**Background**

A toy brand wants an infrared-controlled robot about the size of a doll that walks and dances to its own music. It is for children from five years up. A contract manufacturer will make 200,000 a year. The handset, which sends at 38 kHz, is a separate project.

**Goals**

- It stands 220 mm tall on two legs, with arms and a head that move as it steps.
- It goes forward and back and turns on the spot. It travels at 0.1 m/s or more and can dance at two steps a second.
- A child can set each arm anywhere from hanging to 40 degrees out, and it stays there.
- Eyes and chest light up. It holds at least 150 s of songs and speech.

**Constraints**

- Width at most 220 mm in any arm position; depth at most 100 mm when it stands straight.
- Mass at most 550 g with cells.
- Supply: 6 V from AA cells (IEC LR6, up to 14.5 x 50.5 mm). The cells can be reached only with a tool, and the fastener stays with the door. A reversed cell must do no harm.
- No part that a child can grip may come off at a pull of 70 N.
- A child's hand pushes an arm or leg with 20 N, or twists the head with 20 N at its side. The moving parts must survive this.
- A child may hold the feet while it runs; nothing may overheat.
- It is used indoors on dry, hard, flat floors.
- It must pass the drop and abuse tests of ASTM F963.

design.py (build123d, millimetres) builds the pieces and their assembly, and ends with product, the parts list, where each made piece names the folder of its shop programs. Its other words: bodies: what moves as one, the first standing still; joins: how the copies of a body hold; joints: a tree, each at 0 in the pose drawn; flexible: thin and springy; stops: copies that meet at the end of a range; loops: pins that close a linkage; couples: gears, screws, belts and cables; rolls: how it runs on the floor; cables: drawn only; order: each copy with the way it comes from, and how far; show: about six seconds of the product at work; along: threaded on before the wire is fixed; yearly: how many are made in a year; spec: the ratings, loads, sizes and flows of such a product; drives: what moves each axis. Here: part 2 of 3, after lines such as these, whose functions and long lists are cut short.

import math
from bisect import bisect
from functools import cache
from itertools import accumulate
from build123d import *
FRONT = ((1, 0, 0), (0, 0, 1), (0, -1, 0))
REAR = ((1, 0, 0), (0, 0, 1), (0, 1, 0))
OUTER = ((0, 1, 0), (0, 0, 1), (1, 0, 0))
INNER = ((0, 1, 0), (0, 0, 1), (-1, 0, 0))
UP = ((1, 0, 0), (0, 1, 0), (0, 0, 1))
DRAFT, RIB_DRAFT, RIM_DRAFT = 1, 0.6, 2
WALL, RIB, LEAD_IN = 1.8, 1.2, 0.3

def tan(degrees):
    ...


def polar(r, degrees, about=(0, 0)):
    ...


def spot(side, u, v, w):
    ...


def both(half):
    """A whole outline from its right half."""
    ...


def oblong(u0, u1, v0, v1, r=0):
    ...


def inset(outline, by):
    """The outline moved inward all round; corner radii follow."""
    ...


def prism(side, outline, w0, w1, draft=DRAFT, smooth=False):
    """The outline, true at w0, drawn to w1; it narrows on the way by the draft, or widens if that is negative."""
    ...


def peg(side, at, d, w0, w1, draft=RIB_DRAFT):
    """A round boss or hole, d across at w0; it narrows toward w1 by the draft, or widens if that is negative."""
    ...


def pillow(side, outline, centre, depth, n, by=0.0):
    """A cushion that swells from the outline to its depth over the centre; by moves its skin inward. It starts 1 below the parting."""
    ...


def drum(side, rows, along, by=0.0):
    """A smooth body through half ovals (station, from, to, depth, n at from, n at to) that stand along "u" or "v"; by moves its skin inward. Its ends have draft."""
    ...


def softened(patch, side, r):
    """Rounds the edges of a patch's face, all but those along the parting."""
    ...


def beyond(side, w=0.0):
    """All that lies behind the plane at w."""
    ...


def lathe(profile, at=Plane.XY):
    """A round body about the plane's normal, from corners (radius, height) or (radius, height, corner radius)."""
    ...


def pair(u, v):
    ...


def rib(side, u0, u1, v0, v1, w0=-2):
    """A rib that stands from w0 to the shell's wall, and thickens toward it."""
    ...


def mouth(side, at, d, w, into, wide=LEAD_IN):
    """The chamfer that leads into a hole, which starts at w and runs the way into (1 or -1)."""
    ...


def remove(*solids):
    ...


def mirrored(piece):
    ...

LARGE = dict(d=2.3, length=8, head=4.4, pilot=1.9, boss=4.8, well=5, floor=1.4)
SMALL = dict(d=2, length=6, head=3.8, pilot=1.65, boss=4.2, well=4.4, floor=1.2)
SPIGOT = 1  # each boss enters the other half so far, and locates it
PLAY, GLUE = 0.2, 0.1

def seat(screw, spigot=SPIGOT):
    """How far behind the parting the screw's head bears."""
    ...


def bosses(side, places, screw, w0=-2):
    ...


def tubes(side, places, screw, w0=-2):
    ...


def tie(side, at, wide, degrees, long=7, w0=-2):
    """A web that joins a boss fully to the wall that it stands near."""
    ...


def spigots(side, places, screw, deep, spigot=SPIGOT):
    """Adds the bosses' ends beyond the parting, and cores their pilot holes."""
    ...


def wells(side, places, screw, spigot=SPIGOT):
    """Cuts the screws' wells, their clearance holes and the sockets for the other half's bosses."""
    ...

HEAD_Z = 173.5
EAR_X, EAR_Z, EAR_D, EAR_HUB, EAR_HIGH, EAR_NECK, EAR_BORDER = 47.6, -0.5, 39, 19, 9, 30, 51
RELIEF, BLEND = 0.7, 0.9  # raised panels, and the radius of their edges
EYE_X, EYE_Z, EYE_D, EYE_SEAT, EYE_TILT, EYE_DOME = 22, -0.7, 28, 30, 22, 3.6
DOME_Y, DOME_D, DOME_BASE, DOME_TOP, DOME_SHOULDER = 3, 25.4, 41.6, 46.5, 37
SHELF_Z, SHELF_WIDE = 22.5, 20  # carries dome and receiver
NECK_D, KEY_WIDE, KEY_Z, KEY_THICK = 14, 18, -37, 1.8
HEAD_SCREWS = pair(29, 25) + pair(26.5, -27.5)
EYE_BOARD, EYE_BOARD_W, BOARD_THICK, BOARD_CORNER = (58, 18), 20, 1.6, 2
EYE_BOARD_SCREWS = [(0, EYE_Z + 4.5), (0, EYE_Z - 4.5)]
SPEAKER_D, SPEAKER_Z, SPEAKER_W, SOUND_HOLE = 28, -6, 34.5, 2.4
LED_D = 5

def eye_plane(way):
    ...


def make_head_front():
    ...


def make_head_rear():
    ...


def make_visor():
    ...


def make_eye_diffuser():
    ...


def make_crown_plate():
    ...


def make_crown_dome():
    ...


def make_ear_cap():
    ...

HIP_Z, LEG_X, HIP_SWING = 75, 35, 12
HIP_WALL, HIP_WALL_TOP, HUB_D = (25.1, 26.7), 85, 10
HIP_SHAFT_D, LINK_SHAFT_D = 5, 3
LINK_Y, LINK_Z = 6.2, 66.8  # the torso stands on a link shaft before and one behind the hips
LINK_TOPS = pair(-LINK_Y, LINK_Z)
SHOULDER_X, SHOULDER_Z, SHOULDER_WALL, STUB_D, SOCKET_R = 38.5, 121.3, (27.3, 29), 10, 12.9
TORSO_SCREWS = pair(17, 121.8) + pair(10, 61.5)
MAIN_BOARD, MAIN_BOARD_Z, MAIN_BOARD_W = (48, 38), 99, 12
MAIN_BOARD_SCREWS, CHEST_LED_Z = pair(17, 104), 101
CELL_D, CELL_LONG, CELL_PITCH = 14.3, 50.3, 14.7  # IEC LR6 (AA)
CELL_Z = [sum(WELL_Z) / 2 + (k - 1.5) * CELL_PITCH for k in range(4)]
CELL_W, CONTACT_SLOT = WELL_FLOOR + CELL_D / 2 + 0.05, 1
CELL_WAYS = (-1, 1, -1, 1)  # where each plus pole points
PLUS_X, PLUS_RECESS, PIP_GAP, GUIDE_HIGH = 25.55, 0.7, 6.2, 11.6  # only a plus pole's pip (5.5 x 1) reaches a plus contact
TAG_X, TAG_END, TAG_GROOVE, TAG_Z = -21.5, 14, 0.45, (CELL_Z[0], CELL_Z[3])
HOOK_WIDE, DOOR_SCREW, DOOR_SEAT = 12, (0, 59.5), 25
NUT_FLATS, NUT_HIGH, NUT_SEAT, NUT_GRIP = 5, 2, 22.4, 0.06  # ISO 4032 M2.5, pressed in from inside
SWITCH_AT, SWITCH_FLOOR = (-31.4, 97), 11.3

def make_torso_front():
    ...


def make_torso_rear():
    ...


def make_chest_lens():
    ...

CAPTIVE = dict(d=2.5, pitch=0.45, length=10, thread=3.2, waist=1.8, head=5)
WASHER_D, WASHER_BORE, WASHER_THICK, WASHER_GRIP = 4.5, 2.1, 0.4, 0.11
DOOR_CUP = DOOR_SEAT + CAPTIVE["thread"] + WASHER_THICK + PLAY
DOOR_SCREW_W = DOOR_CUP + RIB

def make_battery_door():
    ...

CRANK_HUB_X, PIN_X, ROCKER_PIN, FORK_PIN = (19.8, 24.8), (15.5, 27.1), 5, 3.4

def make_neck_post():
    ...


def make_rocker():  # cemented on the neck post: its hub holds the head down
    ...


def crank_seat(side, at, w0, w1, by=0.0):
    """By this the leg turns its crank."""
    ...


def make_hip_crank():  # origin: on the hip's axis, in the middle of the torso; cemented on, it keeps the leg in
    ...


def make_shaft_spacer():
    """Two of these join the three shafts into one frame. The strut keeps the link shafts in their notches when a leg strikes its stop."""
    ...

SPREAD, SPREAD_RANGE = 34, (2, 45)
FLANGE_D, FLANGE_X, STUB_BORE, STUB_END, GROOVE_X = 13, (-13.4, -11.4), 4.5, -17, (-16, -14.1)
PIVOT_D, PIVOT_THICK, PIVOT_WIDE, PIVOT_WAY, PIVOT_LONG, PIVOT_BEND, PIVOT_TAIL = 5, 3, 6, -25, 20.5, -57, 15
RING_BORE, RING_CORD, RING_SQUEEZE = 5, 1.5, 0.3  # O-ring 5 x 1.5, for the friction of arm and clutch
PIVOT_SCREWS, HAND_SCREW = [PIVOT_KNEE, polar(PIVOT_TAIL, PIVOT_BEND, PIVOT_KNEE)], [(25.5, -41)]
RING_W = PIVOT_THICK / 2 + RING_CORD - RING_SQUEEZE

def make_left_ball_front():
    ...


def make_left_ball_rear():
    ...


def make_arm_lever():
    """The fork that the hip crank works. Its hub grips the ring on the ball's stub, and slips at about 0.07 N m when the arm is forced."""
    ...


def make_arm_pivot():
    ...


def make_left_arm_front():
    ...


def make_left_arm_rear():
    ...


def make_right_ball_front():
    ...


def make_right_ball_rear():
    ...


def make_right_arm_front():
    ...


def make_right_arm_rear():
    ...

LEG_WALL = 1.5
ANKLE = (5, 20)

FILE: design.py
# height, front, back, half width inside, half width outside
SHIN = [(2, -20.8, 33, 24.3, 26.4), (12, -22, 33, 24.8, 27), (20, -21.7, 32.5, 24.5, 26.3), (28, -19.8, 30.5, 23.1, 24.2), (36, -17, 26.8, 20.3, 21.3), (43, -13.8, 22.3, 17.3, 18), (49, -10.4, 17.6, 14.2, 14.6), (54, -7.2, 13.3, 11, 11.3)]
THIGH = [(43, -10.6, 16.8, 14.2, 14), (49, -10.8, 16.8, 14.4, 14.4), (55, -11, 16.3, 14.4, 14.4), (60, -10.8, 15, 14.2, 13.6), (65, -10.1, 12.5, 13, 11.8), (70, -7, 9.5, 10.5, 9.2)]
SHIN_FULL, THIGH_FULL = (2.4, 2.7), (2.6, 2.6)
HIP_LUG = [(0.5, 83), (9.5, 80), (13.2, 72), (11.5, 64.5), (0, 60.5), (-10.6, 63.5), (-13.2, 72), (-9.5, 80)]
HIP_LUG_AT, HIP_LUG_DEPTH, HIP_FACE = (0, 72), 14, 7.3
THIGH_BEVEL = [(-HIP_FACE, 95), (-HIP_FACE, 60.3, 1), (-20, 51.6), (-35, 51.6), (-35, 95)]
ARCH = [(-40, 39.4), (-19.2, 31.3, 10), (-9.4, 22.7, 22), (-1.2, 5.8, 1.5), (9, 6.5, 5), (15, 17, 15), (20.3, 39.8, 10), (45, 48.7), (45, -5), (-40, -5)]
CUFF_BAND = [(-40, 52), (-14.5, 40.3, 14), (-6, 29.5, 14), (-4, 10, 4), (11, 10.3, 5), (13.6, 24, 10), (19.5, 44, 6), (45, 52), (45, -8), (-40, -8)]
CUFF_PROUD = 0.9
KNEE_PAD = oblong(-5.5, 12, 50.3, 62, 3)
SHIN_PANEL = [(1.5, 37.5, 2), (4, 45.5, 1.5), (12, 45.5, 1.5), (12, 31, 1.5), (7, 30.5, 1.5)]
VENTS, VENT_SIZE, VENT_WAY = ((-8.6, 35.7), (-6.2, 32.1)), (5, 1.3), 48
CAP_D, CAP_HIGH, CAP_TILT, CAP_SEAT, CAP_PIN, CAP_PIN_LONG, CAP_STEP = 17.4, 2.8, 7, {OUTER: 26.2, INNER: 25.2}, 5.6, 10.6, 3
ANKLE_BOSS_X = 21.6
HIP_SCREW, SHIN_SCREWS = [(-9, 74.9)], [(-11.8, 36.9), (17.5, 42.5)]
HIP_SCOOP = oblong(-22, -5.8, 71.7, 78.1, 3)
HIP_SHAFT_END, HIP_BOSS = 8.5, 8.4
# Two straight links stand in each leg's seam, between torso and shoe. The body's weight falls between them and presses both into their bearings, so their play
# doesn't let it rock. The leg swings with them, by its ankle pins in upright slots of the shoe
LINK_LONG, LINK_LEAN = 34, 3  # nearly upright, so that both shoes rise almost alike in a stride
LINK_FEET = [polar(LINK_LONG, LINK_LEAN - 90, top) for top in LINK_TOPS]
LINK_WIDE, LINK_THICK, LINK_EYE, LINK_EYE_WIDE, LINK_HUB, LINK_HUB_END, LINK_GUIDE_Z = 2.6, 4, 4.8, 5, 5, 3, 56


def limb(side, rows, full, by):
    return drum(side, [(z, y0, y1, inner if side == INNER else outer, *full) for z, y0, y1, inner, outer in rows], "v", by)


@cache
def shin(side, by):
    return limb(side, SHIN, SHIN_FULL, by)


@cache
def leg_body(side, by):
    whole = shin(side, by).fuse(limb(side, THIGH, THIGH_FULL, by)).fuse(pillow(side, HIP_LUG, HIP_LUG_AT, HIP_LUG_DEPTH, 2.3 if side == OUTER else 2.6, by))
    return whole.cut(prism(REAR, inset(THIGH_BEVEL, -by), -30, 30, 0)) if side == INNER else whole


def arch(side, by=0.0):
    """The opening in which the shoe rocks."""
    return prism(side, inset(ARCH, -by), -3, 32)


def cap_plane(side):
    return Plane(spot(side, *ANKLE, CAP_SEAT[side]), x_dir=(0, 1, 0), z_dir=spot(side, 0, tan(CAP_TILT), 1))


def hip_scoop(by):
    return prism(OUTER, inset(HIP_SCOOP, -by), seat(LARGE) - by, 20, -DRAFT)


def leg_skin(side):
    add(leg_body(side, 0))
    add(softened(shin(side, -CUFF_PROUD) & prism(side, CUFF_BAND, -2, 32), side, BLEND))
    add(peg(side, ANKLE, CAP_D - 0.6, 21, 31).split(cap_plane(side), Keep.BOTTOM))


def ankle_bore(side):
    remove(peg(side, ANKLE, CAP_D + 0.2, 22, 33, -DRAFT).split(cap_plane(side)))
    remove(peg(side, ANKLE, CAP_PIN + 0.8 + GLUE, ANKLE_BOSS_X - 1, 33, -RIB_DRAFT))


def hip_boss(side):
    """The hip shaft's bearing, with webs to the screw's boss and to the wall."""
    at = (0, HIP_Z)
    return [peg(side, at, HIP_BOSS, 0.1, 20, -RIB_DRAFT), tie(side, at, 3, 180, w0=0.3), *(tie(side, at, RIB, degrees, 15, 0.3) for degrees in (20, 90))]


def link_window():
    """Both links' hubs and the motor's plug pass here. Its ends stop the leg at both ends of its swing."""
    reach = math.dist(LINK_TOPS[0], (0, HIP_Z))
    turn = math.degrees(math.asin(LINK_Y / reach) - (PLAY - 0.02) / reach) + HIP_SWING
    with BuildPart() as window:
        with BuildSketch(Plane.YZ.offset(-HIP_FACE)):
            SlotArc(Edge.make_three_point_arc(*(polar(reach, k * turn - 90, (0, HIP_Z)) for k in (-1, 0, 1))), LINK_HUB + 2 * PLAY)
        extrude(amount=HIP_FACE, taper=-RIB_DRAFT)
    return window.part


@cache
def make_left_leg_outer():
    end = LINK_HUB_END + 0.3  # a rib here keeps the links' hubs and their shafts in place
    inside = [*bosses(OUTER, SHIN_SCREWS, SMALL), tie(OUTER, SHIN_SCREWS[0], 3, 157), tie(OUTER, SHIN_SCREWS[1], 3, 35), hip_scoop(1), *tubes(OUTER, HIP_SCREW, LARGE),
              *hip_boss(OUTER), rib(OUTER, -20, 20, LINK_Z - 0.5, LINK_Z + 0.7, end), tie(OUTER, (0, HIP_Z), RIB, 270, HIP_Z - LINK_Z, end), peg(OUTER, ANKLE, 9.6, ANKLE_BOSS_X, 30, -DRAFT)]
    with BuildPart() as leg:
        leg_skin(OUTER)
        add(softened(limb(OUTER, THIGH, THIGH_FULL, -1.1) & prism(OUTER, KNEE_PAD, 6, 20), OUTER, 1.4))
        add(softened(shin(OUTER, -RELIEF) & prism(OUTER, SHIN_PANEL, 10, 30), OUTER, BLEND / 2))
        for at in VENTS:
            slot = [polar(VENT_SIZE[1] / 2, VENT_WAY + 90 * a, polar(VENT_SIZE[0] / 2 * b, VENT_WAY, at)) for a, b in ((1, 1), (1, -1), (-1, -1), (-1, 1))]
            remove(prism(OUTER, slot, 10, 30, -RIB_DRAFT).cut(shin(OUTER, RELIEF)))
        remove(leg_body(OUTER, LEG_WALL).cut(*inside))
        remove(beyond(OUTER), arch(OUTER), hip_scoop(0))
        ankle_bore(OUTER)
        remove(peg(OUTER, (0, HIP_Z), HIP_SHAFT_D + 0.3, 0, HIP_SHAFT_END + 0.4), mouth(OUTER, (0, HIP_Z), HIP_SHAFT_D + 0.3, 0.1, 1))
        remove(peg(OUTER, HIP_SCREW[0], LARGE["d"] + PLAY, -1, 5, 0), peg(OUTER, HIP_SCREW[0], LARGE["boss"] + 0.1, -1, SPIGOT, 0))
        spigots(OUTER, SHIN_SCREWS, SMALL, 7)
    return leg.part


@cache
def make_left_leg_inner():
    hip, tip = (0, HIP_Z), LEG_X - CRANK_HUB_X[0]
    guides = [rib(INNER, y0, y1, LINK_GUIDE_Z, LINK_GUIDE_Z + RIB, LINK_THICK / 2 + PLAY) for y0, y1 in ((-20, -3), (5, 20))]  # beside the links; the leads run between them
    inside = [*tubes(INNER, SHIN_SCREWS, SMALL), tie(INNER, SHIN_SCREWS[1], 5, 35), *bosses(INNER, HIP_SCREW, LARGE), *hip_boss(INNER), *guides, peg(INNER, ANKLE, 9.6, ANKLE_BOSS_X, 30, -DRAFT)]
    with BuildPart() as leg:
        leg_skin(INNER)
        remove(leg_body(INNER, LEG_WALL).cut(*inside))
        remove(beyond(INNER), arch(INNER), link_window())
        ankle_bore(INNER)
        add(peg(INNER, hip, HUB_D + 2.6, HIP_FACE - 0.5, LEG_X - HIP_WALL[1] - 0.3, 10))  # thrust collar
        add(peg(INNER, hip, HUB_D, HIP_FACE, LEG_X - CRANK_HUB_X[1]))
        add(crank_seat(INNER, hip, LEG_X - CRANK_HUB_X[1] - 1, tip))
        remove(peg(INNER, hip, HIP_SHAFT_D + 0.45, 0, 20), mouth(INNER, hip, HIP_SHAFT_D + 0.15, tip, -1))
        wells(INNER, SHIN_SCREWS, SMALL)
        spigots(INNER, HIP_SCREW, LARGE, HIP_FACE - 1.2)
    return leg.part


def ankle_cap(dots):  # origin: the middle of its seat; its pin is the ankle's pivot
    face, r = Plane((0, 0, 0), x_dir=(0, 1, 0), z_dir=(1, 0, tan(CAP_TILT))), CAP_D / 2
    with BuildPart() as cap:
        add(lathe([(0, 0), (r, 0), (r - 0.5, CAP_HIGH - 0.5, 1.2), (3, CAP_HIGH, 8), (0, CAP_HIGH)], face))
        with BuildSketch(face.offset(CAP_HIGH - 0.8)):
            Polygon((-3.6, -5.5), (-2.4, -5.9), (0, -0.2), (2.4, -5.9), (3.6, -5.5), (0.8, 1.2), (-0.8, 1.2), align=None)
            if dots:
                with Locations(*dots):
                    Circle(0.7)
        extrude(amount=2, mode=Mode.SUBTRACT)
        add([peg(INNER, (0, 0), CAP_PIN + 0.8, -0.6, CAP_STEP, 0), peg(INNER, (0, 0), CAP_PIN, CAP_STEP, CAP_PIN_LONG)])
        remove(peg(INNER, (0, 0), 3, CAP_PIN_LONG, 0))
    return cap.part


@cache
def make_ankle_cap():
    return ankle_cap([(0, 4.6), *pair(4, 1)])


@cache
def make_inner_ankle_cap():
    return ankle_cap([])


@cache
def make_parallel_link():  # origin: its lower pivot, in the leg's seam
    foot, top, bore = (0, 0), (0, LINK_LONG), LINK_SHAFT_D + 0.08
    with BuildPart() as link:
        for side, hub_end in ((OUTER, LINK_HUB_END), (INNER, HIP_FACE)):
            add(prism(side, oblong(-LINK_WIDE / 2, LINK_WIDE / 2, 0, LINK_LONG), 0, LINK_THICK / 2))
            add([peg(side, foot, LINK_EYE, 0, LINK_EYE_WIDE / 2), peg(side, top, LINK_HUB, hub_end, 0, -RIB_DRAFT)])
        remove(peg(OUTER, foot, BORE, -LINK_EYE_WIDE, LINK_EYE_WIDE, 0), peg(INNER, top, bore, -LINK_HUB_END, HIP_FACE, -RIB_DRAFT))
        remove(mouth(INNER, top, bore + 0.2, HIP_FACE, -1), *(mouth(side, foot, BORE, LINK_EYE_WIDE / 2, -1) for side in (OUTER, INNER)))
    return link.part


def make_right_leg_outer():
    return mirrored(make_left_leg_outer())


def make_right_leg_inner():
    return mirrored(make_left_leg_inner())


# ---------------------------------------------------------------- shoe drive (origin: on the floor, in the shoe's seam)
MODULE, PRESSURE, SHIFT, BACKLASH = 0.5, 20, 0.3, 0.1
PINION_TEETH, CROWN_TEETH, SMALL_TEETH, LARGE_TEETH = 8, 24, 10, 30
RATIO = CROWN_TEETH / PINION_TEETH * (LARGE_TEETH / SMALL_TEETH) ** 3
CENTRES = MODULE * (SMALL_TEETH + LARGE_TEETH) / 2
WIRE_D, BORE, AXLE_BORE, AXLE_BOSS, GEAR_HUB, FACE, FINAL_FACE = 2, 2.1, 2.15, 3.85, 3.7, 2, 3.3
PRESS, PINION_PRESS, END_PLAY = 0.06, 0.03, 0.1  # both presses are on knurled steel
TYRE_D, WHEEL_D, TYRE_GRIP, WHEEL_X, ROLLER_D, ROLLER_WIDE = 22, 17, 0.25, (10.6, 14.6), 7, 6.6
MOTOR_AT, PINION_Y, PINION_HUB = (-2, 10.4), (-0.1, 2.3, 6.8), 5.2  # the pinion's hub, its teeth, its end
CROWN_AT, AXLE_AT, ROLLER_AT = (9.2, MOTOR_AT[1]), (23.4, TYRE_D / 2), (-31.2, ROLLER_D / 2)
SECOND_AT = polar(CENTRES, 80, CROWN_AT)
THIRD_AT = polar(CENTRES, math.degrees(math.atan2(AXLE_AT[1] - SECOND_AT[1], AXLE_AT[0] - SECOND_AT[0]) + math.acos(math.dist(SECOND_AT, AXLE_AT) / 2 / CENTRES)), SECOND_AT)
CROWN_X, CROWN_TEETH_R, CROWN_LEDGE = (1.65, 2.8, 3.9, 6.8), (5.6, 6.4), 0.4  # teeth's tips, disc, pinion, its end
CLUSTER_LONG, SECOND_X, THIRD_X, FINAL_X, GATE_WELL = 6.3, 0.3, -3.7, (-4.7, -3.3, 0.3), 0.5
CASE_IN, CASE_OUT, SOLE = 7.2, 8.4, 1.5
CASE = [(-33.4, SOLE, 1), (34, SOLE, 10), (34, 23, 4), (26.5, 30.3, 7), (4.5, 30.3, 7), (-4.3, 24, 3), (-5.5, 19.3, 1), (-28.6, 19.3, 1.5), (-28.6, 9.5, 1), (-33.4, 5.5, 1.5)]
CASE_SCREWS = [(0, 21.3), (31.3, 19.2), (1.6, 5.1)]  # the first and the last stand above and below the crown gear's mesh
GEAR_SHAFT_LONG, CASE_PIN_LONG, AXLE_LONG, ROD_CHAMFER = 17, 23, 27.4, 0.3
COLLAR_D, COLLAR_THICK = 3.2, 0.6  # one keeps each case pin in the case; on the axle, one is the stop for the gear
PIN_COLLAR, AXLE_COLLAR = -ROLLER_WIDE / 2 - PLAY - COLLAR_THICK, FINAL_X[2]


def involute(teeth, shift):
    """Draws a gear's outline, with a tooth on the x axis."""
    pitch = MODULE * teeth / 2
    base, root, tip = pitch * math.cos(math.radians(PRESSURE)), pitch + MODULE * (shift - 1.25), pitch + MODULE * (shift + (1 if teeth > 9 else 0.85))
    inv = lambda r: math.degrees(math.tan(a := math.acos(min(base / r, 1))) - a)
    half = lambda r: math.degrees((MODULE * (math.pi / 2 + 2 * shift * tan(PRESSURE)) - BACKLASH / 2) / 2 / pitch) + inv(pitch) - inv(r)
    low = max(base, root)
    edges = []
    for k in range(teeth):
        a = 360 * k / teeth
        rise, fall = ([polar(r, a + way * half(r)) for r in (low, (low + tip) / 2, tip)] for way in (-1, 1))
        foot, following = polar(root, a + half(low)), a + 360 / teeth - half(low)
        edges += [Edge.make_three_point_arc(*rise), Edge.make_line(rise[2], fall[2]), Edge.make_three_point_arc(*fall[::-1]), Edge.make_line(foot, polar(root, following))]
        if low > root:
            edges += [Edge.make_line(fall[0], foot), Edge.make_line(polar(root, following), polar(low, following))]
    return Face(Wire(edges))


def teeth_from(z0, z1, count):
    add(Solid.extrude(Pos(0, 0, z0) * involute(count, SHIFT if count <= SMALL_TEETH else -SHIFT), (0, 0, z1 - z0)))


def bore(d, *mouths):
    """A hole right through, with a lead-in at each (height, way in)."""
    Cylinder(d / 2, 40, mode=Mode.SUBTRACT)
    for z, into in mouths:
        remove(mouth(UP, (0, 0), d, z, into))


@cache
def make_motor_pinion():  # only its plain hub grips the shaft's knurl, and the shaft's end is the stop
    start, teeth, end = PINION_Y
    with BuildPart() as pinion:
        add(peg(UP, (0, 0), PINION_HUB, start, teeth, 0))
        teeth_from(teeth, end, PINION_TEETH)
        remove(peg(UP, (0, 0), WIRE_D, start, MOTOR_AT[0] + MOTOR_SHAFT, 0), mouth(UP, (0, 0), WIRE_D, start, 1))
    return pinion.part


@cache
def make_crown_gear():  # its long hub keeps it from tilting
    tips, disc, back, end = CROWN_X
    tooth, foot = [(-0.56, disc + 0.1), (0.56, disc + 0.1), (0.12, tips), (-0.12, tips)], PIN_COLLAR + COLLAR_THICK + END_PLAY
    with BuildPart() as crown:
        add(peg(UP, (0, 0), 2 * CROWN_TEETH_R[1] + 0.1, disc, back, 0))
        with PolarLocations(0, CROWN_TEETH):
            add(prism(OUTER, tooth, *CROWN_TEETH_R, 0))
        teeth_from(back, end, SMALL_TEETH)
        add(peg(UP, (0, 0), GEAR_HUB + 0.1, disc, foot))
        remove(prism(UP, oblong(CROWN_TEETH_R[1] - 0.3, 8, -1, 1), back, disc + CROWN_LEDGE, DRAFT))  # keeps the gate's mark within the rim
        bore(BORE, (foot, 1))
    return crown.part


@cache
def make_cluster_gear():
    with BuildPart() as cluster:
        teeth_from(0, CLUSTER_LONG - FACE, SMALL_TEETH)
        teeth_from(CLUSTER_LONG - FACE, CLUSTER_LONG, LARGE_TEETH)
        bore(BORE, (0, 1))
    return cluster.part


@cache
def make_axle_gear():
    with BuildPart() as gear:
        face = FINAL_X[1] + FINAL_FACE
        teeth_from(FINAL_X[1], face, LARGE_TEETH)
        remove(peg(UP, (0, 0), 11, face, face - GATE_WELL, 10))  # keeps the gate's mark clear of the next gear
        add([peg(UP, (0, 0), GEAR_HUB, FINAL_X[1], FINAL_X[0], 0), peg(UP, (0, 0), GEAR_HUB, face - GATE_WELL, FINAL_X[2], 0)])
        bore(WIRE_D - PRESS, (FINAL_X[2], -1))
    return gear.part


@cache
def make_wheel():  # pressed on until the axle meets the floor of its bore
    x0, x1, r, hub = *WHEEL_X, WHEEL_D / 2, CASE_OUT + 0.3
    with BuildPart() as wheel:
        add(lathe([(0, hub), (2.2, hub), (2.3, x0 - 0.1), (r + 0.8, x0 - 0.1), (r + 0.8, x0 + 0.7), (r, x0 + 0.7), (r - 0.05, x1), (r - 1.2, x1), (r - 1.3, x0 + 1.3), (2.4, x0 + 1.3), (2.3, x1), (0, x1)]))
        remove(peg(UP, (0, 0), WIRE_D - PRESS, hub, AXLE_LONG / 2, 0), mouth(UP, (0, 0), WIRE_D - PRESS, hub, 1))
    return wheel.part


@cache
def make_tyre():
    x0, x1, r = WHEEL_X[0] + 0.7, WHEEL_X[1], TYRE_D / 2
    with BuildPart() as tyre:
        add(lathe([(WHEEL_D / 2 - TYRE_GRIP, x0), (r, x0, 0.8), (r, x1, 0.8), (WHEEL_D / 2 - TYRE_GRIP, x1)]))
    return tyre.part


@cache
def make_idler_roller():  # its grip across the floor keeps the robot from slewing while one shoe steps
    with BuildPart() as roller:
        end = ROLLER_WIDE / 2
        add(peg(UP, (0, 0), ROLLER_D, 0, end))
        with PolarLocations(ROLLER_D / 2 + 0.1, 14, 90 + 180 / 14):
            remove(peg(UP, (0, 0), 0.9, 0, end, -RIB_DRAFT))
        remove(peg(UP, (0, 0), BORE + 0.05, 0, end, -RIB_DRAFT), mouth(UP, (0, 0), BORE + 0.05, end, -1))
        mirror(about=Plane.XY)
    return roller.part


def case_openings(side, by=0.0):
    """The nose is open for the roller and the motor's tags; the can's round side passes through a window."""
    nose = prism(side, oblong(-40, MOTOR_AT[0] - MOTOR_BODY - 0.15 + by, -2, MOTOR_AT[1] + 3.8 + by), -3, CASE_IN - 0.02 + by, RIB_DRAFT)
    return [nose, prism(side, inset(oblong(MOTOR_AT[0] - MOTOR_BODY - GLUE, MOTOR_AT[0] + 0.02, MOTOR_AT[1] - 7.1, MOTOR_AT[1] + 7.1), -by), 3, CASE_OUT + 1, 0)]


def case_half(side, ends):
    """ends: how near to the seam each shaft's boss comes, which keeps its gear in place."""
    (y, z), r, blind = CASE_SCREWS[2], SMALL["boss"] / 2, GEAR_SHAFT_LONG / 2 + END_PLAY
    add(prism(side, CASE, 0, CASE_OUT, RIB_DRAFT))
    cradle = prism(side, oblong(MOTOR_AT[0] + 0.15, MOTOR_AT[0] + 0.15 + RIB, 0, 21), -1, 9, -RIB_DRAFT)
    corner = prism(side, [(MOTOR_AT[0] + 1, SOLE), (y + r, SOLE), (y + r, z + r, r), (MOTOR_AT[0] + 1, z + r)], -1, 9, -RIB_DRAFT)
    remove(prism(side, inset(CASE, RIB - 0.05), -1, CASE_IN, RIB_DRAFT).cut(cradle, corner, *bosses(side, CASE_SCREWS[:2], SMALL)))
    remove(*case_openings(side), peg(REAR, (0, MOTOR_AT[1]), MOTOR_BOSS + GLUE, MOTOR_AT[0], MOTOR_AT[0] + 2, 0))
    add([peg(side, at, AXLE_BOSS if at == AXLE_AT else GEAR_HUB, w, CASE_OUT - 0.4, -RIB_DRAFT) for at, w in ends.items()])
    add([peg(side, at, SMALL["boss"], CASE_OUT - 0.2, blind + 1) for at in (SECOND_AT, THIRD_AT)])
    remove(*(peg(side, at, AXLE_BORE if at == AXLE_AT else WIRE_D + 0.04, CASE_OUT, -1, -RIB_DRAFT) for at in (CROWN_AT, ROLLER_AT, AXLE_AT)))
    remove(*(peg(side, at, WIRE_D + 0.04, blind, -1, -RIB_DRAFT) for at in (SECOND_AT, THIRD_AT)))
    remove(*(mouth(side, at, AXLE_BORE, w, 1) for at, w in ends.items()))


@cache
def make_case_cover():
    with BuildPart() as case:  # the crown gear's thrust lies on its boss, which holds it in mesh
        case_half(OUTER, {CROWN_AT: CROWN_X[3] + END_PLAY / 2, SECOND_AT: SECOND_X + CLUSTER_LONG + END_PLAY, THIRD_AT: THIRD_X + CLUSTER_LONG + END_PLAY,
                          AXLE_AT: AXLE_COLLAR + COLLAR_THICK + END_PLAY, ROLLER_AT: ROLLER_WIDE / 2 + PLAY})
        remove(*(peg(OUTER, at, SMALL["d"] + PLAY, CASE_OUT, -1, -RIB_DRAFT) for at in CASE_SCREWS))
    return case.part


@cache
def make_case_base():
    with BuildPart() as case:
        case_half(INNER, {CROWN_AT: -PIN_COLLAR, SECOND_AT: -SECOND_X + END_PLAY, THIRD_AT: -THIRD_X + END_PLAY, AXLE_AT: -FINAL_X[0] + END_PLAY, ROLLER_AT: -PIN_COLLAR})
        remove(*(peg(INNER, at, SMALL["pilot"], 0, CASE_IN) for at in CASE_SCREWS))
    return case.part


def rod(d, long, collar=None):
    with BuildPart() as pin:
        Cylinder(d / 2, long)
        chamfer(pin.edges().filter_by(GeomType.CIRCLE), ROD_CHAMFER)
        if collar is not None:
            with Locations((0, 0, collar + COLLAR_THICK / 2)):
                Cylinder(COLLAR_D / 2, COLLAR_THICK)
    return pin.part


def make_gear_shaft():  # also the links' pins in the shoes
    return rod(WIRE_D, GEAR_SHAFT_LONG)


def make_case_pin():
    return rod(WIRE_D, CASE_PIN_LONG, PIN_COLLAR)


def make_drive_axle():
    return rod(WIRE_D, AXLE_LONG, AXLE_COLLAR)


def make_hip_shaft():
    return rod(HIP_SHAFT_D, 2 * (LEG_X + HIP_SHAFT_END))


def make_link_shaft():
    return rod(LINK_SHAFT_D, 2 * (LEG_X + LINK_HUB_END))


# ---------------------------------------------------------------- left shoe
SHOE_WALL = 1.5
# height, toe, heel, half width
SHOE = [(SOLE, -42, 42.5, 20.6), (6, -42.6, 43, 21.2), (11, -41.6, 42.8, 21.2), (15.5, -35.5, 42, 20.5), (20, -25, 40.5, 19.3), (24.5, -15, 38.5, 17.5), (29, -6.5, 35.5, 15), (32.8, 0.8, 31.5, 12)]
SHOE_FULL = (2.5, 3.6)
TOE_CAP = [(-17, 23.8), (-29, 22.6), (-37.8, 17), (-40.3, 10.5), (-33, 5.5), (-17, 5), (-3, 6), (2, 13), (-4, 21)]
TOE_CAP_AT, TOE_CAP_DEPTH = (-19, 12), 19
WELTS, WELT_TOP = ((-50, -34.5), (-28, -14.5), (22, 34)), 4.4  # from and to, along the sole's edge
SHOE_SCREWS = [(-37.9, 5.4), (38, 7.6)]

TOWER_R, TOWER_HALF, ANKLE_DROP = 3, 11, 1.3  # a hood inside the shin carries the links' pins; an ankle pin sinks up to so far in a stride


def shoe_drum(side, by):
    return drum(side, [(*row, *SHOE_FULL) for row in SHOE], "v", by)


@cache
def shoe_body(side, by):
    (y0, z), (y1, _) = LINK_FEET
    tower = prism(side, inset(oblong(y0 - TOWER_R, y1 + TOWER_R, 22, z + TOWER_R, TOWER_R), by), -0.5, TOWER_HALF - by)
    return shoe_drum(side, by).fuse(pillow(side, TOE_CAP, TOE_CAP_AT, TOE_CAP_DEPTH, 2.3, by)).fuse(tower)


def shoe_openings(side, by=0.0):
    """In the sole for gear case, roller and wheel; at the top for the links and the motor's leads."""
    spans = [((CASE[0][0] - PLAY, AXLE_AT[0] + 8), CASE_OUT + PLAY), ((ROLLER_AT[0] - 4, 0), ROLLER_WIDE / 2 + 0.4), ((AXLE_AT[0] - 8.7, AXLE_AT[0] + 8.7), WHEEL_X[1] + 0.6)]
    sole = [prism(side, inset(oblong(*y, -3, 3.6), -by), -3, w + by, RIB_DRAFT) for y, w in spans]
    (y0, z), (y1, _) = LINK_FEET
    return [*sole, prism(side, inset(oblong(y0 - 5, y1 + 5, z - LINK_EYE, 42), -by), -3, LINK_EYE_WIDE / 2 + 0.15 + by, RIB_DRAFT)]


def ankle_slot(side, by=0.0, floor=13):
    r = CAP_PIN / 2 + 0.15 + by
    return prism(side, oblong(ANKLE[0] - r, ANKLE[0] + r, ANKLE[1] - ANKLE_DROP - r - 0.1, ANKLE[1] + r + 0.1, r - 0.05), 25, floor, RIB_DRAFT)


def shoe_half(side, inside):
    ankle, pins = (ANKLE[0], ANKLE[1] - ANKLE_DROP / 2), (CROWN_AT, ROLLER_AT)
    add(shoe_body(side, 0))
    add([shoe_drum(side, -RELIEF) & prism(side, oblong(*y, SOLE + 0.15, WELT_TOP, 0.6), -2, 25) for y in WELTS])
    add(peg(side, ankle, 9.6, ANKLE_BOSS_X - 0.3, 17, -DRAFT))
    holders = [*(peg(side, at, 4.2, CASE_OUT + PLAY, 25, -RIB_DRAFT) for at in pins), *(peg(side, at, LINK_EYE, 1, TOWER_HALF, -RIB_DRAFT) for at in LINK_FEET)]
    remove(shoe_body(side, SHOE_WALL).cut(*inside, *holders, peg(side, ankle, 9.4, 15.2, 25, -DRAFT)))
    remove(beyond(side), *shoe_openings(side), ankle_slot(side))
    for places, start, long in ((pins, CASE_OUT + PLAY, CASE_PIN_LONG), (LINK_FEET, LINK_EYE_WIDE / 2 + 0.15, GEAR_SHAFT_LONG)):
        remove(*(peg(side, at, WIRE_D + 0.04, start - 1, long / 2 + PLAY, 0) for at in places))
        remove(*(mouth(side, at, WIRE_D + 0.04, start, 1) for at in places))


@cache
def make_left_shoe_outer():
    with BuildPart() as shoe:
        shoe_half(OUTER, [*bosses(OUTER, SHOE_SCREWS, SMALL), *(tie(OUTER, SHOE_SCREWS[0], 3.6, degrees) for degrees in (180, 225, 270))])
        spigots(OUTER, SHOE_SCREWS, SMALL, 5.5)
    return shoe.part


@cache
def make_left_shoe_inner():
    with BuildPart() as shoe:
        toe, heel = SHOE_SCREWS
        shoe_half(INNER, [*(peg(INNER, at, SMALL["well"] + 2, -2, 25, -RIB_DRAFT) for at in SHOE_SCREWS), tie(INNER, toe, 5.6, 180), tie(INNER, toe, 4.8, 270), tie(INNER, heel, 5.2, 0)])
        wells(INNER, SHOE_SCREWS, SMALL)
    return shoe.part


def make_right_shoe_outer():
    return mirrored(make_left_shoe_outer())


def make_right_shoe_inner():
    return mirrored(make_left_shoe_inner())


# ---------------------------------------------------------------- circuit boards (underside on z = 0)
def board(size, holes, lamps):
    with BuildPart() as plate:
        with BuildSketch():
            RectangleRounded(*size, BOARD_CORNER)
            with Locations(*holes):
                Circle((SMALL["d"] + PLAY) / 2, mode=Mode.SUBTRACT)
            with Locations(*lamps), Locations(*pair(LEAD_PITCH / 2, 0)):
                Circle(0.45, mode=Mode.SUBTRACT)
        extrude(amount=BOARD_THICK)
    return plate.part


# Both boards face backward: their x is the robot's -x, and their y is up.
MAIN_HOLES = [(x, z - MAIN_BOARD_Z) for x, z in MAIN_BOARD_SCREWS]
EYE_HOLES = [(x, z - EYE_Z) for x, z in EYE_BOARD_SCREWS]
CHEST_LAMP, EYE_PADS, LEAD_PITCH = (0, CHEST_LED_Z - MAIN_BOARD_Z), [(7, -6), (10.7, -6)], 2.54
PLUGS = {"PH": (2, 4.5, 8), "XH": (2.5, 5.75, 9.8)}  # JST: pitch, width, height; the supply's plug fits no other socket
SOCKETS = {"head": ("PH", 7, (0, -15)), "left motor": ("PH", 2, (-14, -15)), "right motor": ("PH", 2, (14, -15)), "supply": ("XH", 2, (16.3, 14.5))}  # series, ways, middle


def make_main_board():
    return board(MAIN_BOARD, MAIN_HOLES, [CHEST_LAMP])


def make_eye_board():
    return board(EYE_BOARD, EYE_HOLES, pair(EYE_X, 0))


# ---------------------------------------------------------------- battery contacts (origin: behind the plate, on the cells' axes)
STRIP_THICK, STRIP_R, PLATE_GAP, BARB_WIDE = 0.2, 0.8, 1.6, 1.6
LEAF_LONG, LEAF_FREE = 8.5, 16  # free, a leaf stands so many degrees further out
PLATE_X, MINUS_X, FOLD_Y = PLUS_X + 2 * (STRIP_R + STRIP_THICK), CELL_LONG - PLUS_X, CELL_D / 2 - STRIP_R - STRIP_THICK
LEAF_RISE = math.degrees(math.asin((PLUS_X - MINUS_X) / LEAF_LONG))
# A finger: its width, upward (1) or downward (-1) from the plate, how far it runs straight, and its bends, each with the straight that follows.
LEAF = (6, 1, FOLD_Y, [(180 - LEAF_RISE, LEAF_LONG), (25, 1.2)])  # the spring at a minus pole
ANVIL = (4.5, 1, FOLD_Y, [(180, 9), (70, 1.1)])  # the face for a plus pole, propped on the plate
BARB = (BARB_WIDE, 1, 0.3, [(20, 3.5)])  # slides in behind a guide, presses the plate onto the wall, and still bites 0.2 against the way out
TAG = (2, -1, FOLD_Y + TAG_GROOVE, [(90, PLATE_X + TAG_X - 2 * STRIP_R - 1.5 * STRIP_THICK), (-90, CELL_W - TAG_END - FOLD_Y - TAG_GROOVE - 2 * STRIP_R - STRIP_THICK)])


def strip(poles, *more):
    """A plate for one cell or two, with a barb at each edge; its fingers are (x, *finger)."""
    wide = len(poles) * CELL_PITCH - PLATE_GAP
    fingers = [((k - (len(poles) - 1) / 2) * CELL_PITCH, *pole) for k, pole in enumerate(poles)] + [(way * (wide - BARB_WIDE) / 2, *BARB) for way in (1, -1)]
    return dict(wide=wide, foot=0.5 - FOLD_Y if more else -CELL_D / 2, fingers=fingers + [(0, *finger) for finger in more])


BRIDGE, MIDDLE, TERMINAL, PLUS_TERMINAL = strip([LEAF, ANVIL]), strip([ANVIL, LEAF]), strip([LEAF], TAG), strip([ANVIL], TAG)


def contact(wide, foot, fingers):
    with BuildPart() as plate:
        add(prism(UP, both([(wide / 2, foot, 0.5), (wide / 2, 0)]), 0, STRIP_THICK, 0))
        for x, width, way, root, bends in fingers:
            with BuildSketch(Plane.YZ.offset(x)):
                with BuildLine():
                    edge = Line((-1, STRIP_THICK / 2), (way * root, STRIP_THICK / 2))
                    for turn, straight in bends:
                        edge = JernArc(edge @ 1, edge % 1, STRIP_R + STRIP_THICK / 2, way * turn)
                        edge = Line(edge @ 1, edge @ 1 + (edge % 1) * straight)
                trace(line_width=STRIP_THICK)
            extrude(amount=width / 2, both=True)
    return plate.part


def make_bridge_contact():
    return contact(**BRIDGE)


def make_middle_contact():
    return contact(**MIDDLE)


def make_terminal_contact():
    return contact(**TERMINAL)


def make_plus_terminal():
    return contact(**PLUS_TERMINAL)


# ---------------------------------------------------------------- bought parts
MOTOR_D, MOTOR_FLATS, MOTOR_BODY, MOTOR_CAP, MOTOR_BOSS, MOTOR_SHAFT, MOTOR_TAG_X = 20.1, 15.1, 25, 5, 6.1, 8, 6.6  # 130 size
SWITCH_L, SWITCH_W, SWITCH_H, SWITCH_LEVER, SWITCH_TRAVEL, SWITCH_PINS = 12.7, 6.9, 8, (4, 3, 4), 4, 4.7
SPEAKER_H, LED_LEADS, RECEIVER_Z = 5, 4, 36
BOTTOM, TOP = (Align.CENTER, Align.CENTER, Align.MIN), (Align.CENTER, Align.CENTER, Align.MAX)


def pan_screw(d, length, head, shank):
    high = 0.83 * d
    with BuildPart() as screw:
        add(lathe([(0, -length), *shank, (head / 2, 0), (head / 2, 0.58 * high), (head / 3, high), (0, high)]))
        with Locations((0, 0, high)):
            Box(0.55 * head, 0.22 * d, high, mode=Mode.SUBTRACT)
            Box(0.22 * d, 0.55 * head, high, mode=Mode.SUBTRACT)
    return screw.part


def tapping_screw(d, length, head, **_):
    return pan_screw(d, length, head, [(0.1 * d, -length), (d / 2, 0.8 * d - length), (d / 2, 0)])


def make_door_screw():
    d, length, thread, waist = (CAPTIVE[size] for size in ("d", "length", "thread", "waist"))
    return pan_screw(d, length, CAPTIVE["head"], [(d / 2 - 0.3, -length), (d / 2, 0.3 - length), (d / 2, thread - length), (waist / 2, thread - length), (waist / 2, 0)])


def make_door_nut():
    with BuildPart() as nut:
        with BuildSketch():
            RegularPolygon(NUT_FLATS / 2, 6, major_radius=False)
            Circle(CAPTIVE["d"] / 2, mode=Mode.SUBTRACT)
        extrude(amount=NUT_HIGH)
    return nut.part


def make_shell_screw():
    return tapping_screw(**LARGE)


def make_small_screw():
    return tapping_screw(**SMALL)


def make_case_screw():
    return tapping_screw(**{**SMALL, "length": 14})


def make_retaining_washer():
    with BuildPart() as washer:
        Cylinder(WASHER_D / 2, WASHER_THICK, align=TOP)
        bore(WASHER_BORE)
    return washer.part


def make_motor():
    with BuildPart() as motor:
        for smaller, top, long in ((0, 0, MOTOR_BODY - MOTOR_CAP), (1, MOTOR_CAP - MOTOR_BODY, MOTOR_CAP)):  # can, end cap
            with BuildSketch(Plane.XY.offset(top)):
                Circle((MOTOR_D - smaller) / 2)
                Rectangle(MOTOR_D + 1, MOTOR_FLATS - smaller, mode=Mode.INTERSECT)
            extrude(amount=-long)
        fillet(motor.faces().sort_by(Axis.Z)[-1].edges(), 0.9)
        Cylinder(MOTOR_BOSS / 2, 1.6, align=BOTTOM)
        Cylinder(WIRE_D / 2 + 0.02, 5.2, mode=Mode.SUBTRACT)
        with Locations((0, 0, -MOTOR_BODY)):
            Cylinder(MOTOR_BOSS / 2, 1.5, align=TOP)
            with Locations(*pair(MOTOR_TAG_X, 0)):
                Box(0.4, 2, 3, align=TOP)
    return motor.part


def make_motor_shaft():
    with BuildPart() as shaft:
        with Locations((0, 0, -2.5)):
            Cylinder(WIRE_D / 2, MOTOR_SHAFT + 2.5, align=BOTTOM)
        chamfer(shaft.edges().group_by(Axis.Z)[-1], 0.2)
        add(peg(UP, (0, 0), WIRE_D + PINION_PRESS, PINION_Y[0] - MOTOR_AT[0], PINION_Y[1] - MOTOR_AT[0], 0))  # the knurl
    return shaft.part


def make_suppressor():  # disc capacitor across the motor's tags, in the motor's coordinates
    with BuildPart() as disc:
        with Locations((0, 4.2, -MOTOR_BODY - 3.6)):
            Cylinder(2.2, 1.8)
            with Locations((0, -1, 0)):
                Box(2 * MOTOR_TAG_X + 0.4, 0.5, 0.5)
        with Locations(*((x, 1.2, -MOTOR_BODY - 3.45) for x in (MOTOR_TAG_X, -MOTOR_TAG_X))):
            Box(0.5, 4.2, 0.9)
    return disc.part


def make_speaker():
    r = SPEAKER_D / 2
    with BuildPart() as speaker:  # rim, cone, basket and magnet
        add(lathe([(0, -1.2), (5, -1.8), (r - 2, -0.5), (r - 2, 0), (r, 0), (r, -1.1), (r - 2.3, -1.1), (11.4, -3.1), (6.75, -3.1), (6.75, -SPEAKER_H, 0.5), (0, -SPEAKER_H)]))
        with Locations((0, -8.9, -3.1)):
            Box(5.1, 3.6, 0.7, align=TOP)  # solder tags
    return speaker.part


def make_led():
    with BuildPart() as led:
        add(lathe([(0, 0), (2.9, 0), (2.9, 1), (LED_D / 2, 1), (LED_D / 2, 8.6, 2.4), (0, 8.6)]))
        with Locations(*pair(LEAD_PITCH / 2, 0)):
            Box(0.5, 0.5, LED_LEADS, align=TOP)
    return led.part


def make_receiver():  # origin: under its body
    with BuildPart() as receiver:
        Box(6.4, 3.2, 7.2, align=BOTTOM)
        with Locations((0, -1.4, 4.2)):
            Sphere(2.3)
        with GridLocations(LEAD_PITCH, 1, 3, 1):
            Box(0.5, 0.5, RECEIVER_Z - SHELF_Z + 4, align=TOP)
        Box(7.6, 4.6, RECEIVER_Z - SHELF_Z + GLUE, align=TOP)  # spacer on its legs
    return receiver.part


def make_switch():
    with BuildPart() as switch:
        Box(SWITCH_L, SWITCH_W, SWITCH_H, align=BOTTOM)
        chamfer(switch.edges().filter_by(Axis.X).group_by(Axis.Z)[-1], 1.2)
        with Locations((0, 0, SWITCH_H)):
            Box(SWITCH_LEVER[0] + SWITCH_TRAVEL + 0.04, SWITCH_LEVER[1] + PLAY, 2, mode=Mode.SUBTRACT)
        with GridLocations(SWITCH_PINS, 1, 3, 1):
            Box(1.2, 0.4, 3.2, align=TOP)
    return switch.part


def make_switch_lever():
    with BuildPart() as lever:
        with Locations((-SWITCH_TRAVEL / 2, 0, SWITCH_H - 0.95)):
            Box(*SWITCH_LEVER[:2], SWITCH_LEVER[2] + 0.95, align=BOTTOM)
    return lever.part


def plug(name):  # header with the lead's housing in it
    series, ways, _ = SOCKETS[name]
    pitch, wide, high = PLUGS[series]
    with BuildPart() as pair_:
        Box(pitch * (ways + 1) - 0.1, wide, 0.75 * high, align=BOTTOM)
        Box(pitch * ways + 0.8, wide - 1.1, high, align=BOTTOM)
    return pair_.part


def make_two_way_plug():
    return plug("left motor")


def make_head_plug():
    return plug("head")


def make_supply_plug():
    return plug("supply")


def make_cell():  # IEC LR6
    r = CELL_D / 2
    with BuildPart() as cell:
        add(lathe([(0, 0), (r - 0.4, 0), (r, 0.5), (r, 48.6), (r - 0.4, 49.1), (2.55, 49.1), (2.55, CELL_LONG), (0, CELL_LONG)]))
    return cell.part


def make_cable_tie():  # drawn tight round the head's leads
    with BuildPart() as band:
        Cylinder(2.8, 2.5, align=BOTTOM)
        with Locations((4.4, 0, 0)):
            Box(4.4, 4.6, 3.6, align=BOTTOM)
        bore(3.6)
    return band.part


def make_friction_ring():
    with BuildPart() as o_ring:
        Torus((RING_BORE + RING_CORD) / 2, RING_CORD / 2)
    return o_ring.part


# ---------------------------------------------------------------- where the pieces stand
SIDES = {"left": 1, "right": -1}  # the robot's own sides, along x
X, Y, Z = [1, 0, 0], [0, 1, 0], [0, 0, 1]
HEAD = Pos(0, 0, HEAD_Z)


def facing(side, at, w, x_dir=None):
    """Puts a piece on a half's plane, with its z pointing away from the parting."""
    return Plane(spot(side, *at, w), x_dir=x_dir or side[0], z_dir=side[2]).location


def on_board(z, w, at=(0, 0)):
    return facing(REAR, (-at[0], z + at[1]), -w, (-1, 0, 0))


def shoulder(way):
    return Pos(way * SHOULDER_X, 0, SHOULDER_Z)


def arm(way):
    return shoulder(way) * Rot(0, -way * SPREAD, 0)


def leg(way):
    return Pos(way * LEG_X, 0, 0)


def turned(way):
    return Rot(0, 0, 90 - 90 * way)


def meshing(driver, phase, follower):
    """The angle at which a large gear stands with a gap on the small one's tooth."""
    line = math.degrees(math.atan2(follower[1] - driver[1], follower[0] - driver[0]))
    return line + 180 + 180 / LARGE_TEETH - (phase - line) * SMALL_TEETH / LARGE_TEETH


CROWN_TURN = 180 / CROWN_TEETH
SECOND_TURN = meshing(CROWN_AT, CROWN_TURN, SECOND_AT)
THIRD_TURN = meshing(SECOND_AT, SECOND_TURN, THIRD_AT)
AXLE_TURN = meshing(THIRD_AT, THIRD_TURN, AXLE_AT)


def in_drives(*places):
    return [leg(way) * place for way in SIDES.values() for place in places]


def on_shaft(at, x=0, turn=0):
    return facing(OUTER, at, x) * Rot(0, 0, turn)


def cell_place(k):
    return Plane((-CELL_WAYS[k] * MINUS_X, CELL_W, CELL_Z[k]), z_dir=(CELL_WAYS[k], 0, 0)).location


def contact_place(way, *cells):
    return Plane((way * PLATE_X, CELL_W, sum(CELL_Z[k] for k in cells) / len(cells)), x_dir=(0, 0, way), z_dir=(-way, 0, 0)).location


def on_main_board(socket):
    return on_board(MAIN_BOARD_Z, MAIN_BOARD_W, SOCKETS[socket][2])


MOTOR_PLACE = facing(REAR, (0, MOTOR_AT[1]), MOTOR_AT[0], (-1, 0, 0))
SWITCH_PLACE = facing(REAR, SWITCH_AT, SWITCH_FLOOR - WALL - SWITCH_H, Z)

if __name__ == "__main__":
    screw, small, case_screw, led, cell = make_shell_screw(), make_small_screw(), make_case_screw(), make_led(), make_cell()
    bridge, twin_plug, shaft, pin = make_bridge_contact(), make_two_way_plug(), make_gear_shaft(), make_case_pin()
    motor, rotor, suppressor, axle, o_ring = make_motor(), make_motor_shaft(), make_suppressor(), make_drive_axle(), make_friction_ring()
    ways = list(SIDES.values())
    assembly = Compound(children=[
        Location() * make_torso_front(),  # Torso front-1
        Location() * make_torso_rear(),  # Torso rear-1
        Location() * make_chest_lens(),  # Chest lens-1
        Location() * make_battery_door(),  # Battery door-1
        on_board(MAIN_BOARD_Z, MAIN_BOARD_W + BOARD_THICK) * make_main_board(),  # Main board-1
        on_main_board("head") * make_head_plug(),  # Head plug-1
        *[on_main_board(f"{name} motor") * twin_plug for name in SIDES],  # Two-way plug
        on_main_board("supply") * make_supply_plug(),  # Supply plug-1
        facing(FRONT, (0, CHEST_LED_Z), MAIN_BOARD_W + BOARD_THICK) * led,  # Chest LED-1
        SWITCH_PLACE * make_switch(),  # Switch-1
        SWITCH_PLACE * make_switch_lever(),  # Switch lever-1
        *[cell_place(k) * cell for k in range(4)],  # Cell
        *[contact_place(1, k, k + 1) * bridge for k in (0, 2)],  # Bridge contact
        contact_place(-1, 1, 2) * make_middle_contact(),  # Middle contact-1
        contact_place(-1, 3) * make_terminal_contact(),  # Terminal contact-1
        contact_place(-1, 0) * make_plus_terminal(),  # Plus terminal-1
        *[facing(REAR, at, seat(LARGE)) * screw for at in TORSO_SCREWS],  # Torso screw
        facing(REAR, DOOR_SCREW, DOOR_SCREW_W) * make_door_screw(),  # Door screw-1
        facing(REAR, DOOR_SCREW, DOOR_CUP) * make_retaining_washer(),  # Retaining washer-1
        facing(REAR, DOOR_SCREW, NUT_SEAT - NUT_HIGH) * make_door_nut(),  # Door nut-1
        *[facing(REAR, at, -MAIN_BOARD_W) * small for at in MAIN_BOARD_SCREWS],  # Main board screw
        on_shaft((0, HIP_Z)) * make_hip_shaft(),  # Hip shaft-1
        *[on_shaft(at) * make_link_shaft() for at in LINK_TOPS],  # Link shaft
        *[turned(way) * make_shaft_spacer() for way in ways],  # Shaft spacer
        HEAD * make_head_front(),  # Head front-1
        HEAD * make_head_rear(),  # Head rear-1
        HEAD * make_visor(),  # Visor-1
        *[HEAD * eye_plane(way).location * make_eye_diffuser() for way in ways],  # Eye diffuser
        HEAD * make_crown_plate(),  # Crown plate-1
        HEAD * Pos(0, DOME_Y, DOME_SHOULDER) * make_crown_dome(),  # Crown dome-1
        *[HEAD * facing(side, (0, EAR_Z), EAR_X) * make_ear_cap() for side in (OUTER, INNER)],  # Ear cap
        HEAD * on_board(EYE_Z, EYE_BOARD_W) * make_eye_board(),  # Eye board-1
        *[HEAD * facing(FRONT, at, EYE_BOARD_W) * led for at in pair(EYE_X, EYE_Z)],  # Eye LED
        *[HEAD * facing(REAR, at, BOARD_THICK - EYE_BOARD_W) * small for at in EYE_BOARD_SCREWS],  # Eye board screw
        HEAD * Pos(0, 0, RECEIVER_Z) * make_receiver(),  # Infrared receiver-1
        HEAD * facing(REAR, (0, SPEAKER_Z), SPEAKER_W, (-1, 0, 0)) * make_speaker(),  # Speaker-1
        *[HEAD * facing(REAR, at, seat(LARGE)) * screw for at in HEAD_SCREWS],  # Head screw
        HEAD * Pos(0, 0, KEY_Z + KEY_THICK + RIB + 0.4) * make_cable_tie(),  # Cable tie-1
        Location() * make_neck_post(),  # Neck post-1
        Location() * make_rocker(),  # Rocker-1
        shoulder(1) * make_left_ball_front(),  # Left ball front-1
        shoulder(1) * make_left_ball_rear(),  # Left ball rear-1
        shoulder(-1) * make_right_ball_front(),  # Right ball front-1
        shoulder(-1) * make_right_ball_rear(),  # Right ball rear-1
        *[shoulder(way) * facing(REAR, (0, 0), (PIVOT_THICK / 2 + RING_W) / 2) * o_ring for way in ways],  # Friction ring
        *[shoulder(way) * turned(way) * facing(OUTER, (0, 0), sum(GROOVE_X) / 2) * o_ring for way in ways],  # Clutch ring
        *[shoulder(way) * turned(way) * make_arm_lever() for way in ways],  # Arm lever
        *[shoulder(way) * facing(REAR, (0, 0), seat(SMALL, RING_W)) * small for way in ways],  # Ball screw
        arm(1) * make_left_arm_front(),  # Left arm front-1
        arm(1) * make_left_arm_rear(),  # Left arm rear-1
        arm(-1) * make_right_arm_front(),  # Right arm front-1
        arm(-1) * make_right_arm_rear(),  # Right arm rear-1
        *[arm(way) * turned(way) * make_arm_pivot() for way in ways],  # Arm pivot
        *[arm(way) * facing(REAR, (way * u, v), seat(SMALL, deep)) * small for way in ways for places, deep in ((PIVOT_SCREWS, PIVOT_THICK / 2), (HAND_SCREW, SPIGOT)) for u, v in places],  # Arm screw
        leg(1) * make_left_leg_outer(),  # Left leg outer-1
        leg(1) * make_left_leg_inner(),  # Left leg inner-1
        leg(-1) * make_right_leg_outer(),  # Right leg outer-1
        leg(-1) * make_right_leg_inner(),  # Right leg inner-1
        *[Pos(0, 0, HIP_Z) * turned(way) * make_hip_crank() for way in ways],  # Hip crank
        *[leg(way) * Pos(way * CAP_SEAT[OUTER], *ANKLE) * turned(way) * make_ankle_cap() for way in ways],  # Ankle cap
        *[leg(way) * Pos(-way * CAP_SEAT[INNER], *ANKLE) * turned(-way) * make_inner_ankle_cap() for way in ways],  # Inner ankle cap
        *[leg(way) * facing(out, HIP_SCREW[0], seat(LARGE)) * screw for way, out in zip(ways, (OUTER, INNER))],  # Hip screw
        *[leg(way) * facing(into, at, seat(SMALL)) * small for way, into in zip(ways, (INNER, OUTER)) for at in SHIN_SCREWS],  # Shin screw
        *[leg(way) * Pos(0, *foot) * Rot(LINK_LEAN, 0, 0) * turned(way) * make_parallel_link() for way in ways for foot in LINK_FEET],  # Parallel link
        *[leg(way) * on_shaft(foot) * shaft for way in ways for foot in LINK_FEET],  # Link pin
        leg(1) * make_left_shoe_outer(),  # Left shoe outer-1
        leg(1) * make_left_shoe_inner(),  # Left shoe inner-1
        leg(-1) * make_right_shoe_outer(),  # Right shoe outer-1
        leg(-1) * make_right_shoe_inner(),  # Right shoe inner-1
        *[leg(way) * facing(into, at, seat(SMALL)) * small for way, into in zip(ways, (INNER, OUTER)) for at in SHOE_SCREWS],  # Shoe screw
        *[place * make_case_base() for place in in_drives(Location())],  # Case base
        *[place * make_case_cover() for place in in_drives(Location())],  # Case cover
        *[place * case_screw for place in in_drives(*(on_shaft(at, CASE_OUT) for at in CASE_SCREWS))],  # Case screw
        *[place * motor for place in in_drives(MOTOR_PLACE)],  # Motor
        *[place * rotor for place in in_drives(MOTOR_PLACE)],  # Motor shaft
        *[place * suppressor for place in in_drives(MOTOR_PLACE)],  # Suppressor
        *[place * make_motor_pinion() for place in in_drives(facing(REAR, (0, MOTOR_AT[1]), 0))],  # Motor pinion
        *[place * make_crown_gear() for place in in_drives(on_shaft(CROWN_AT, 0, CROWN_TURN))],  # Crown gear
        *[place * make_cluster_gear() for place in in_drives(on_shaft(SECOND_AT, SECOND_X, SECOND_TURN), on_shaft(THIRD_AT, THIRD_X, THIRD_TURN))],  # Cluster gear
        *[place * make_axle_gear() for place in in_drives(on_shaft(AXLE_AT, 0, AXLE_TURN))],  # Axle gear
        *[place * shaft for place in in_drives(on_shaft(SECOND_AT), on_shaft(THIRD_AT))],  # Gear shaft
        *[place * pin for place in in_drives(on_shaft(CROWN_AT), on_shaft(ROLLER_AT))],  # Case pin
        *[place * axle for place in in_drives(on_shaft(AXLE_AT))],  # Drive axle
        *[place * make_wheel() for place in in_drives(on_shaft(AXLE_AT), facing(INNER, AXLE_AT, 0))],  # Wheel
        *[place * make_tyre() for place in in_drives(on_shaft(AXLE_AT), facing(INNER, AXLE_AT, 0))],  # Tyre
        *[place * make_idler_roller() for place in in_drives(on_shaft(ROLLER_AT))],  # Idler roller
    ])


# ---------------------------------------------------------------- product
WHITE, BLACK, BLUE, NATURAL = "#f4f4f0 plastic", "#1b1e25 plastic", "#1016c8 translucent plastic", "#ebe8dc plastic"
HANDED = {"ball front": WHITE, "ball rear": WHITE, "arm front": WHITE, "arm rear": WHITE, "leg outer": WHITE, "leg inner": WHITE, "shoe outer": BLACK, "shoe inner": BLACK}
MADE = [
    ("ABS", WHITE, ["Head front", "Head rear", "Torso front", "Torso rear", "Battery door", "Neck post", "Rocker", "Hip crank", "Shaft spacer"]),
    *(("ABS", finish, [f"Left {name}", f"Right {name}"]) for name, finish in HANDED.items()),
    ("ABS", BLACK, ["Crown plate", "Ear cap", "Ankle cap", "Inner ankle cap", "Idler roller"]),
    ("acetal (POM)", BLACK, ["Case base", "Case cover"]),
    ("PP", BLACK, ["Wheel"]),
    ("PC", "#0c20f0 clear plastic", ["Visor"]),
    ("PC", BLUE, ["Crown dome", "Chest lens"]),
    ("PS", BLUE, ["Eye diffuser"]),
    ("acetal (POM)", NATURAL, ["Arm lever", "Parallel link", "Motor pinion", "Cluster gear"]),
    ("PA6-GF30", NATURAL, ["Arm pivot"]),
    ("PA6", NATURAL, ["Crown gear", "Axle gear"]),
    ("TPE", "black rubber", ["Tyre"]),
    ("cold-heading steel C10C", "nickel", ["Hip shaft", "Link shaft", "Link pin", "Gear shaft", "Case pin", "Drive axle"]),
    ("spring steel", "nickel", ["Bridge contact", "Middle contact", "Terminal contact", "Plus terminal"]),
    ("FR4", "blue", ["Main board", "Eye board"]),
]
SHARED = {"Link pin": "Gear shaft"}
MOTOR, SWITCH = "small brushed DC motor 130, 6 V, 12500 rpm, knurled shaft", "slide switch SPDT, 12.7 x 6.9, 4 mm travel, lever 4, 3 A"
BOUGHT = {
    **{f"{name} screw": {"bought": "TAPPING 2.3x8"} for name in ("Torso", "Head", "Hip")},
    **{f"{name} screw": {"bought": "TAPPING 2x6"} for name in ("Main board", "Eye board", "Ball", "Arm", "Shin", "Shoe")},
    "Case screw": {"bought": "TAPPING 2x14"},
    "Door screw": {"bought": "captive pan-head screw M2.5 x 10, cross recess, waisted shank, 3.2 of thread", "material": "steel", "finish": "zinc steel", "grams": 0.45,
                   "threads": [{"male": True, "d": CAPTIVE["d"], "pitch": CAPTIVE["pitch"], "from": [0, 0, CAPTIVE["thread"] - CAPTIVE["length"]], "to": [0, 0, -CAPTIVE["length"]]}]},
    "Door nut": {"bought": "ISO4032 M2.5"},
    "Retaining washer": {"bought": "nylon retaining washer for M2.5 screws, 2.1 x 4.5 x 0.4", "material": "PA6", "finish": "white plastic", "grams": 0.01, "flexible": True},
    "Cell": {"bought": "CELL AA", "grams": 23},
    **{name: {"bought": "ORING 5x1.5"} for name in ("Friction ring", "Clutch ring")},
    **{name: {"bought": "LED 5", "finish": "clear"} for name in ("Chest LED", "Eye LED")},
    "Motor": {"bought": MOTOR, "material": "steel", "finish": "zinc steel", "grams": 16.6},
    "Motor shaft": {"bought": MOTOR, "material": "steel", "finish": "steel", "grams": 0.3},
    "Suppressor": {"bought": "ceramic disc capacitor 100 nF 50 V", "material": "ceramic", "finish": "orange plastic", "grams": 0.15},
    "Switch": {"bought": SWITCH, "material": "zinc steel", "finish": "zinc steel", "grams": 1.5},
    "Switch lever": {"bought": SWITCH, "material": "pom", "finish": "red plastic", "grams": 0.3},
    "Speaker": {"bought": "mylar-cone speaker, 28 mm, 8 ohm, 0.5 W", "material": "zinc steel", "finish": "zinc steel", "grams": 5.5},
    "Infrared receiver": {"bought": "infrared receiver 38 kHz, 3.3 V, three leads, on a spacer", "material": "epoxy", "finish": "black plastic", "grams": 0.8},
    "Head plug": {"bought": "JST PH header and plug, 7 ways, 2 A", "material": "PA6", "finish": "white plastic", "grams": 0.6},
    "Two-way plug": {"bought": "JST PH header and plug, 2 ways, 2 A", "material": "PA6", "finish": "white plastic", "grams": 0.2},
    "Supply plug": {"bought": "JST XH header and plug, 2 ways, 3 A", "material": "PA6", "finish": "white plastic", "grams": 0.4},
    "Cable tie": {"bought": "nylon cable tie, 2.5 wide, cut short", "material": "PA6", "finish": "white plastic", "grams": 0.1},
}


def copies(name, first=1, count=1):
    return [f"{name}-{k}" for k in range(first, first + count)]


def put(what, way=None, travel=30):
    step = {"put": what if isinstance(what, list) else [what]}
    return {**step, "from": list(way), "travel": travel} if way else step
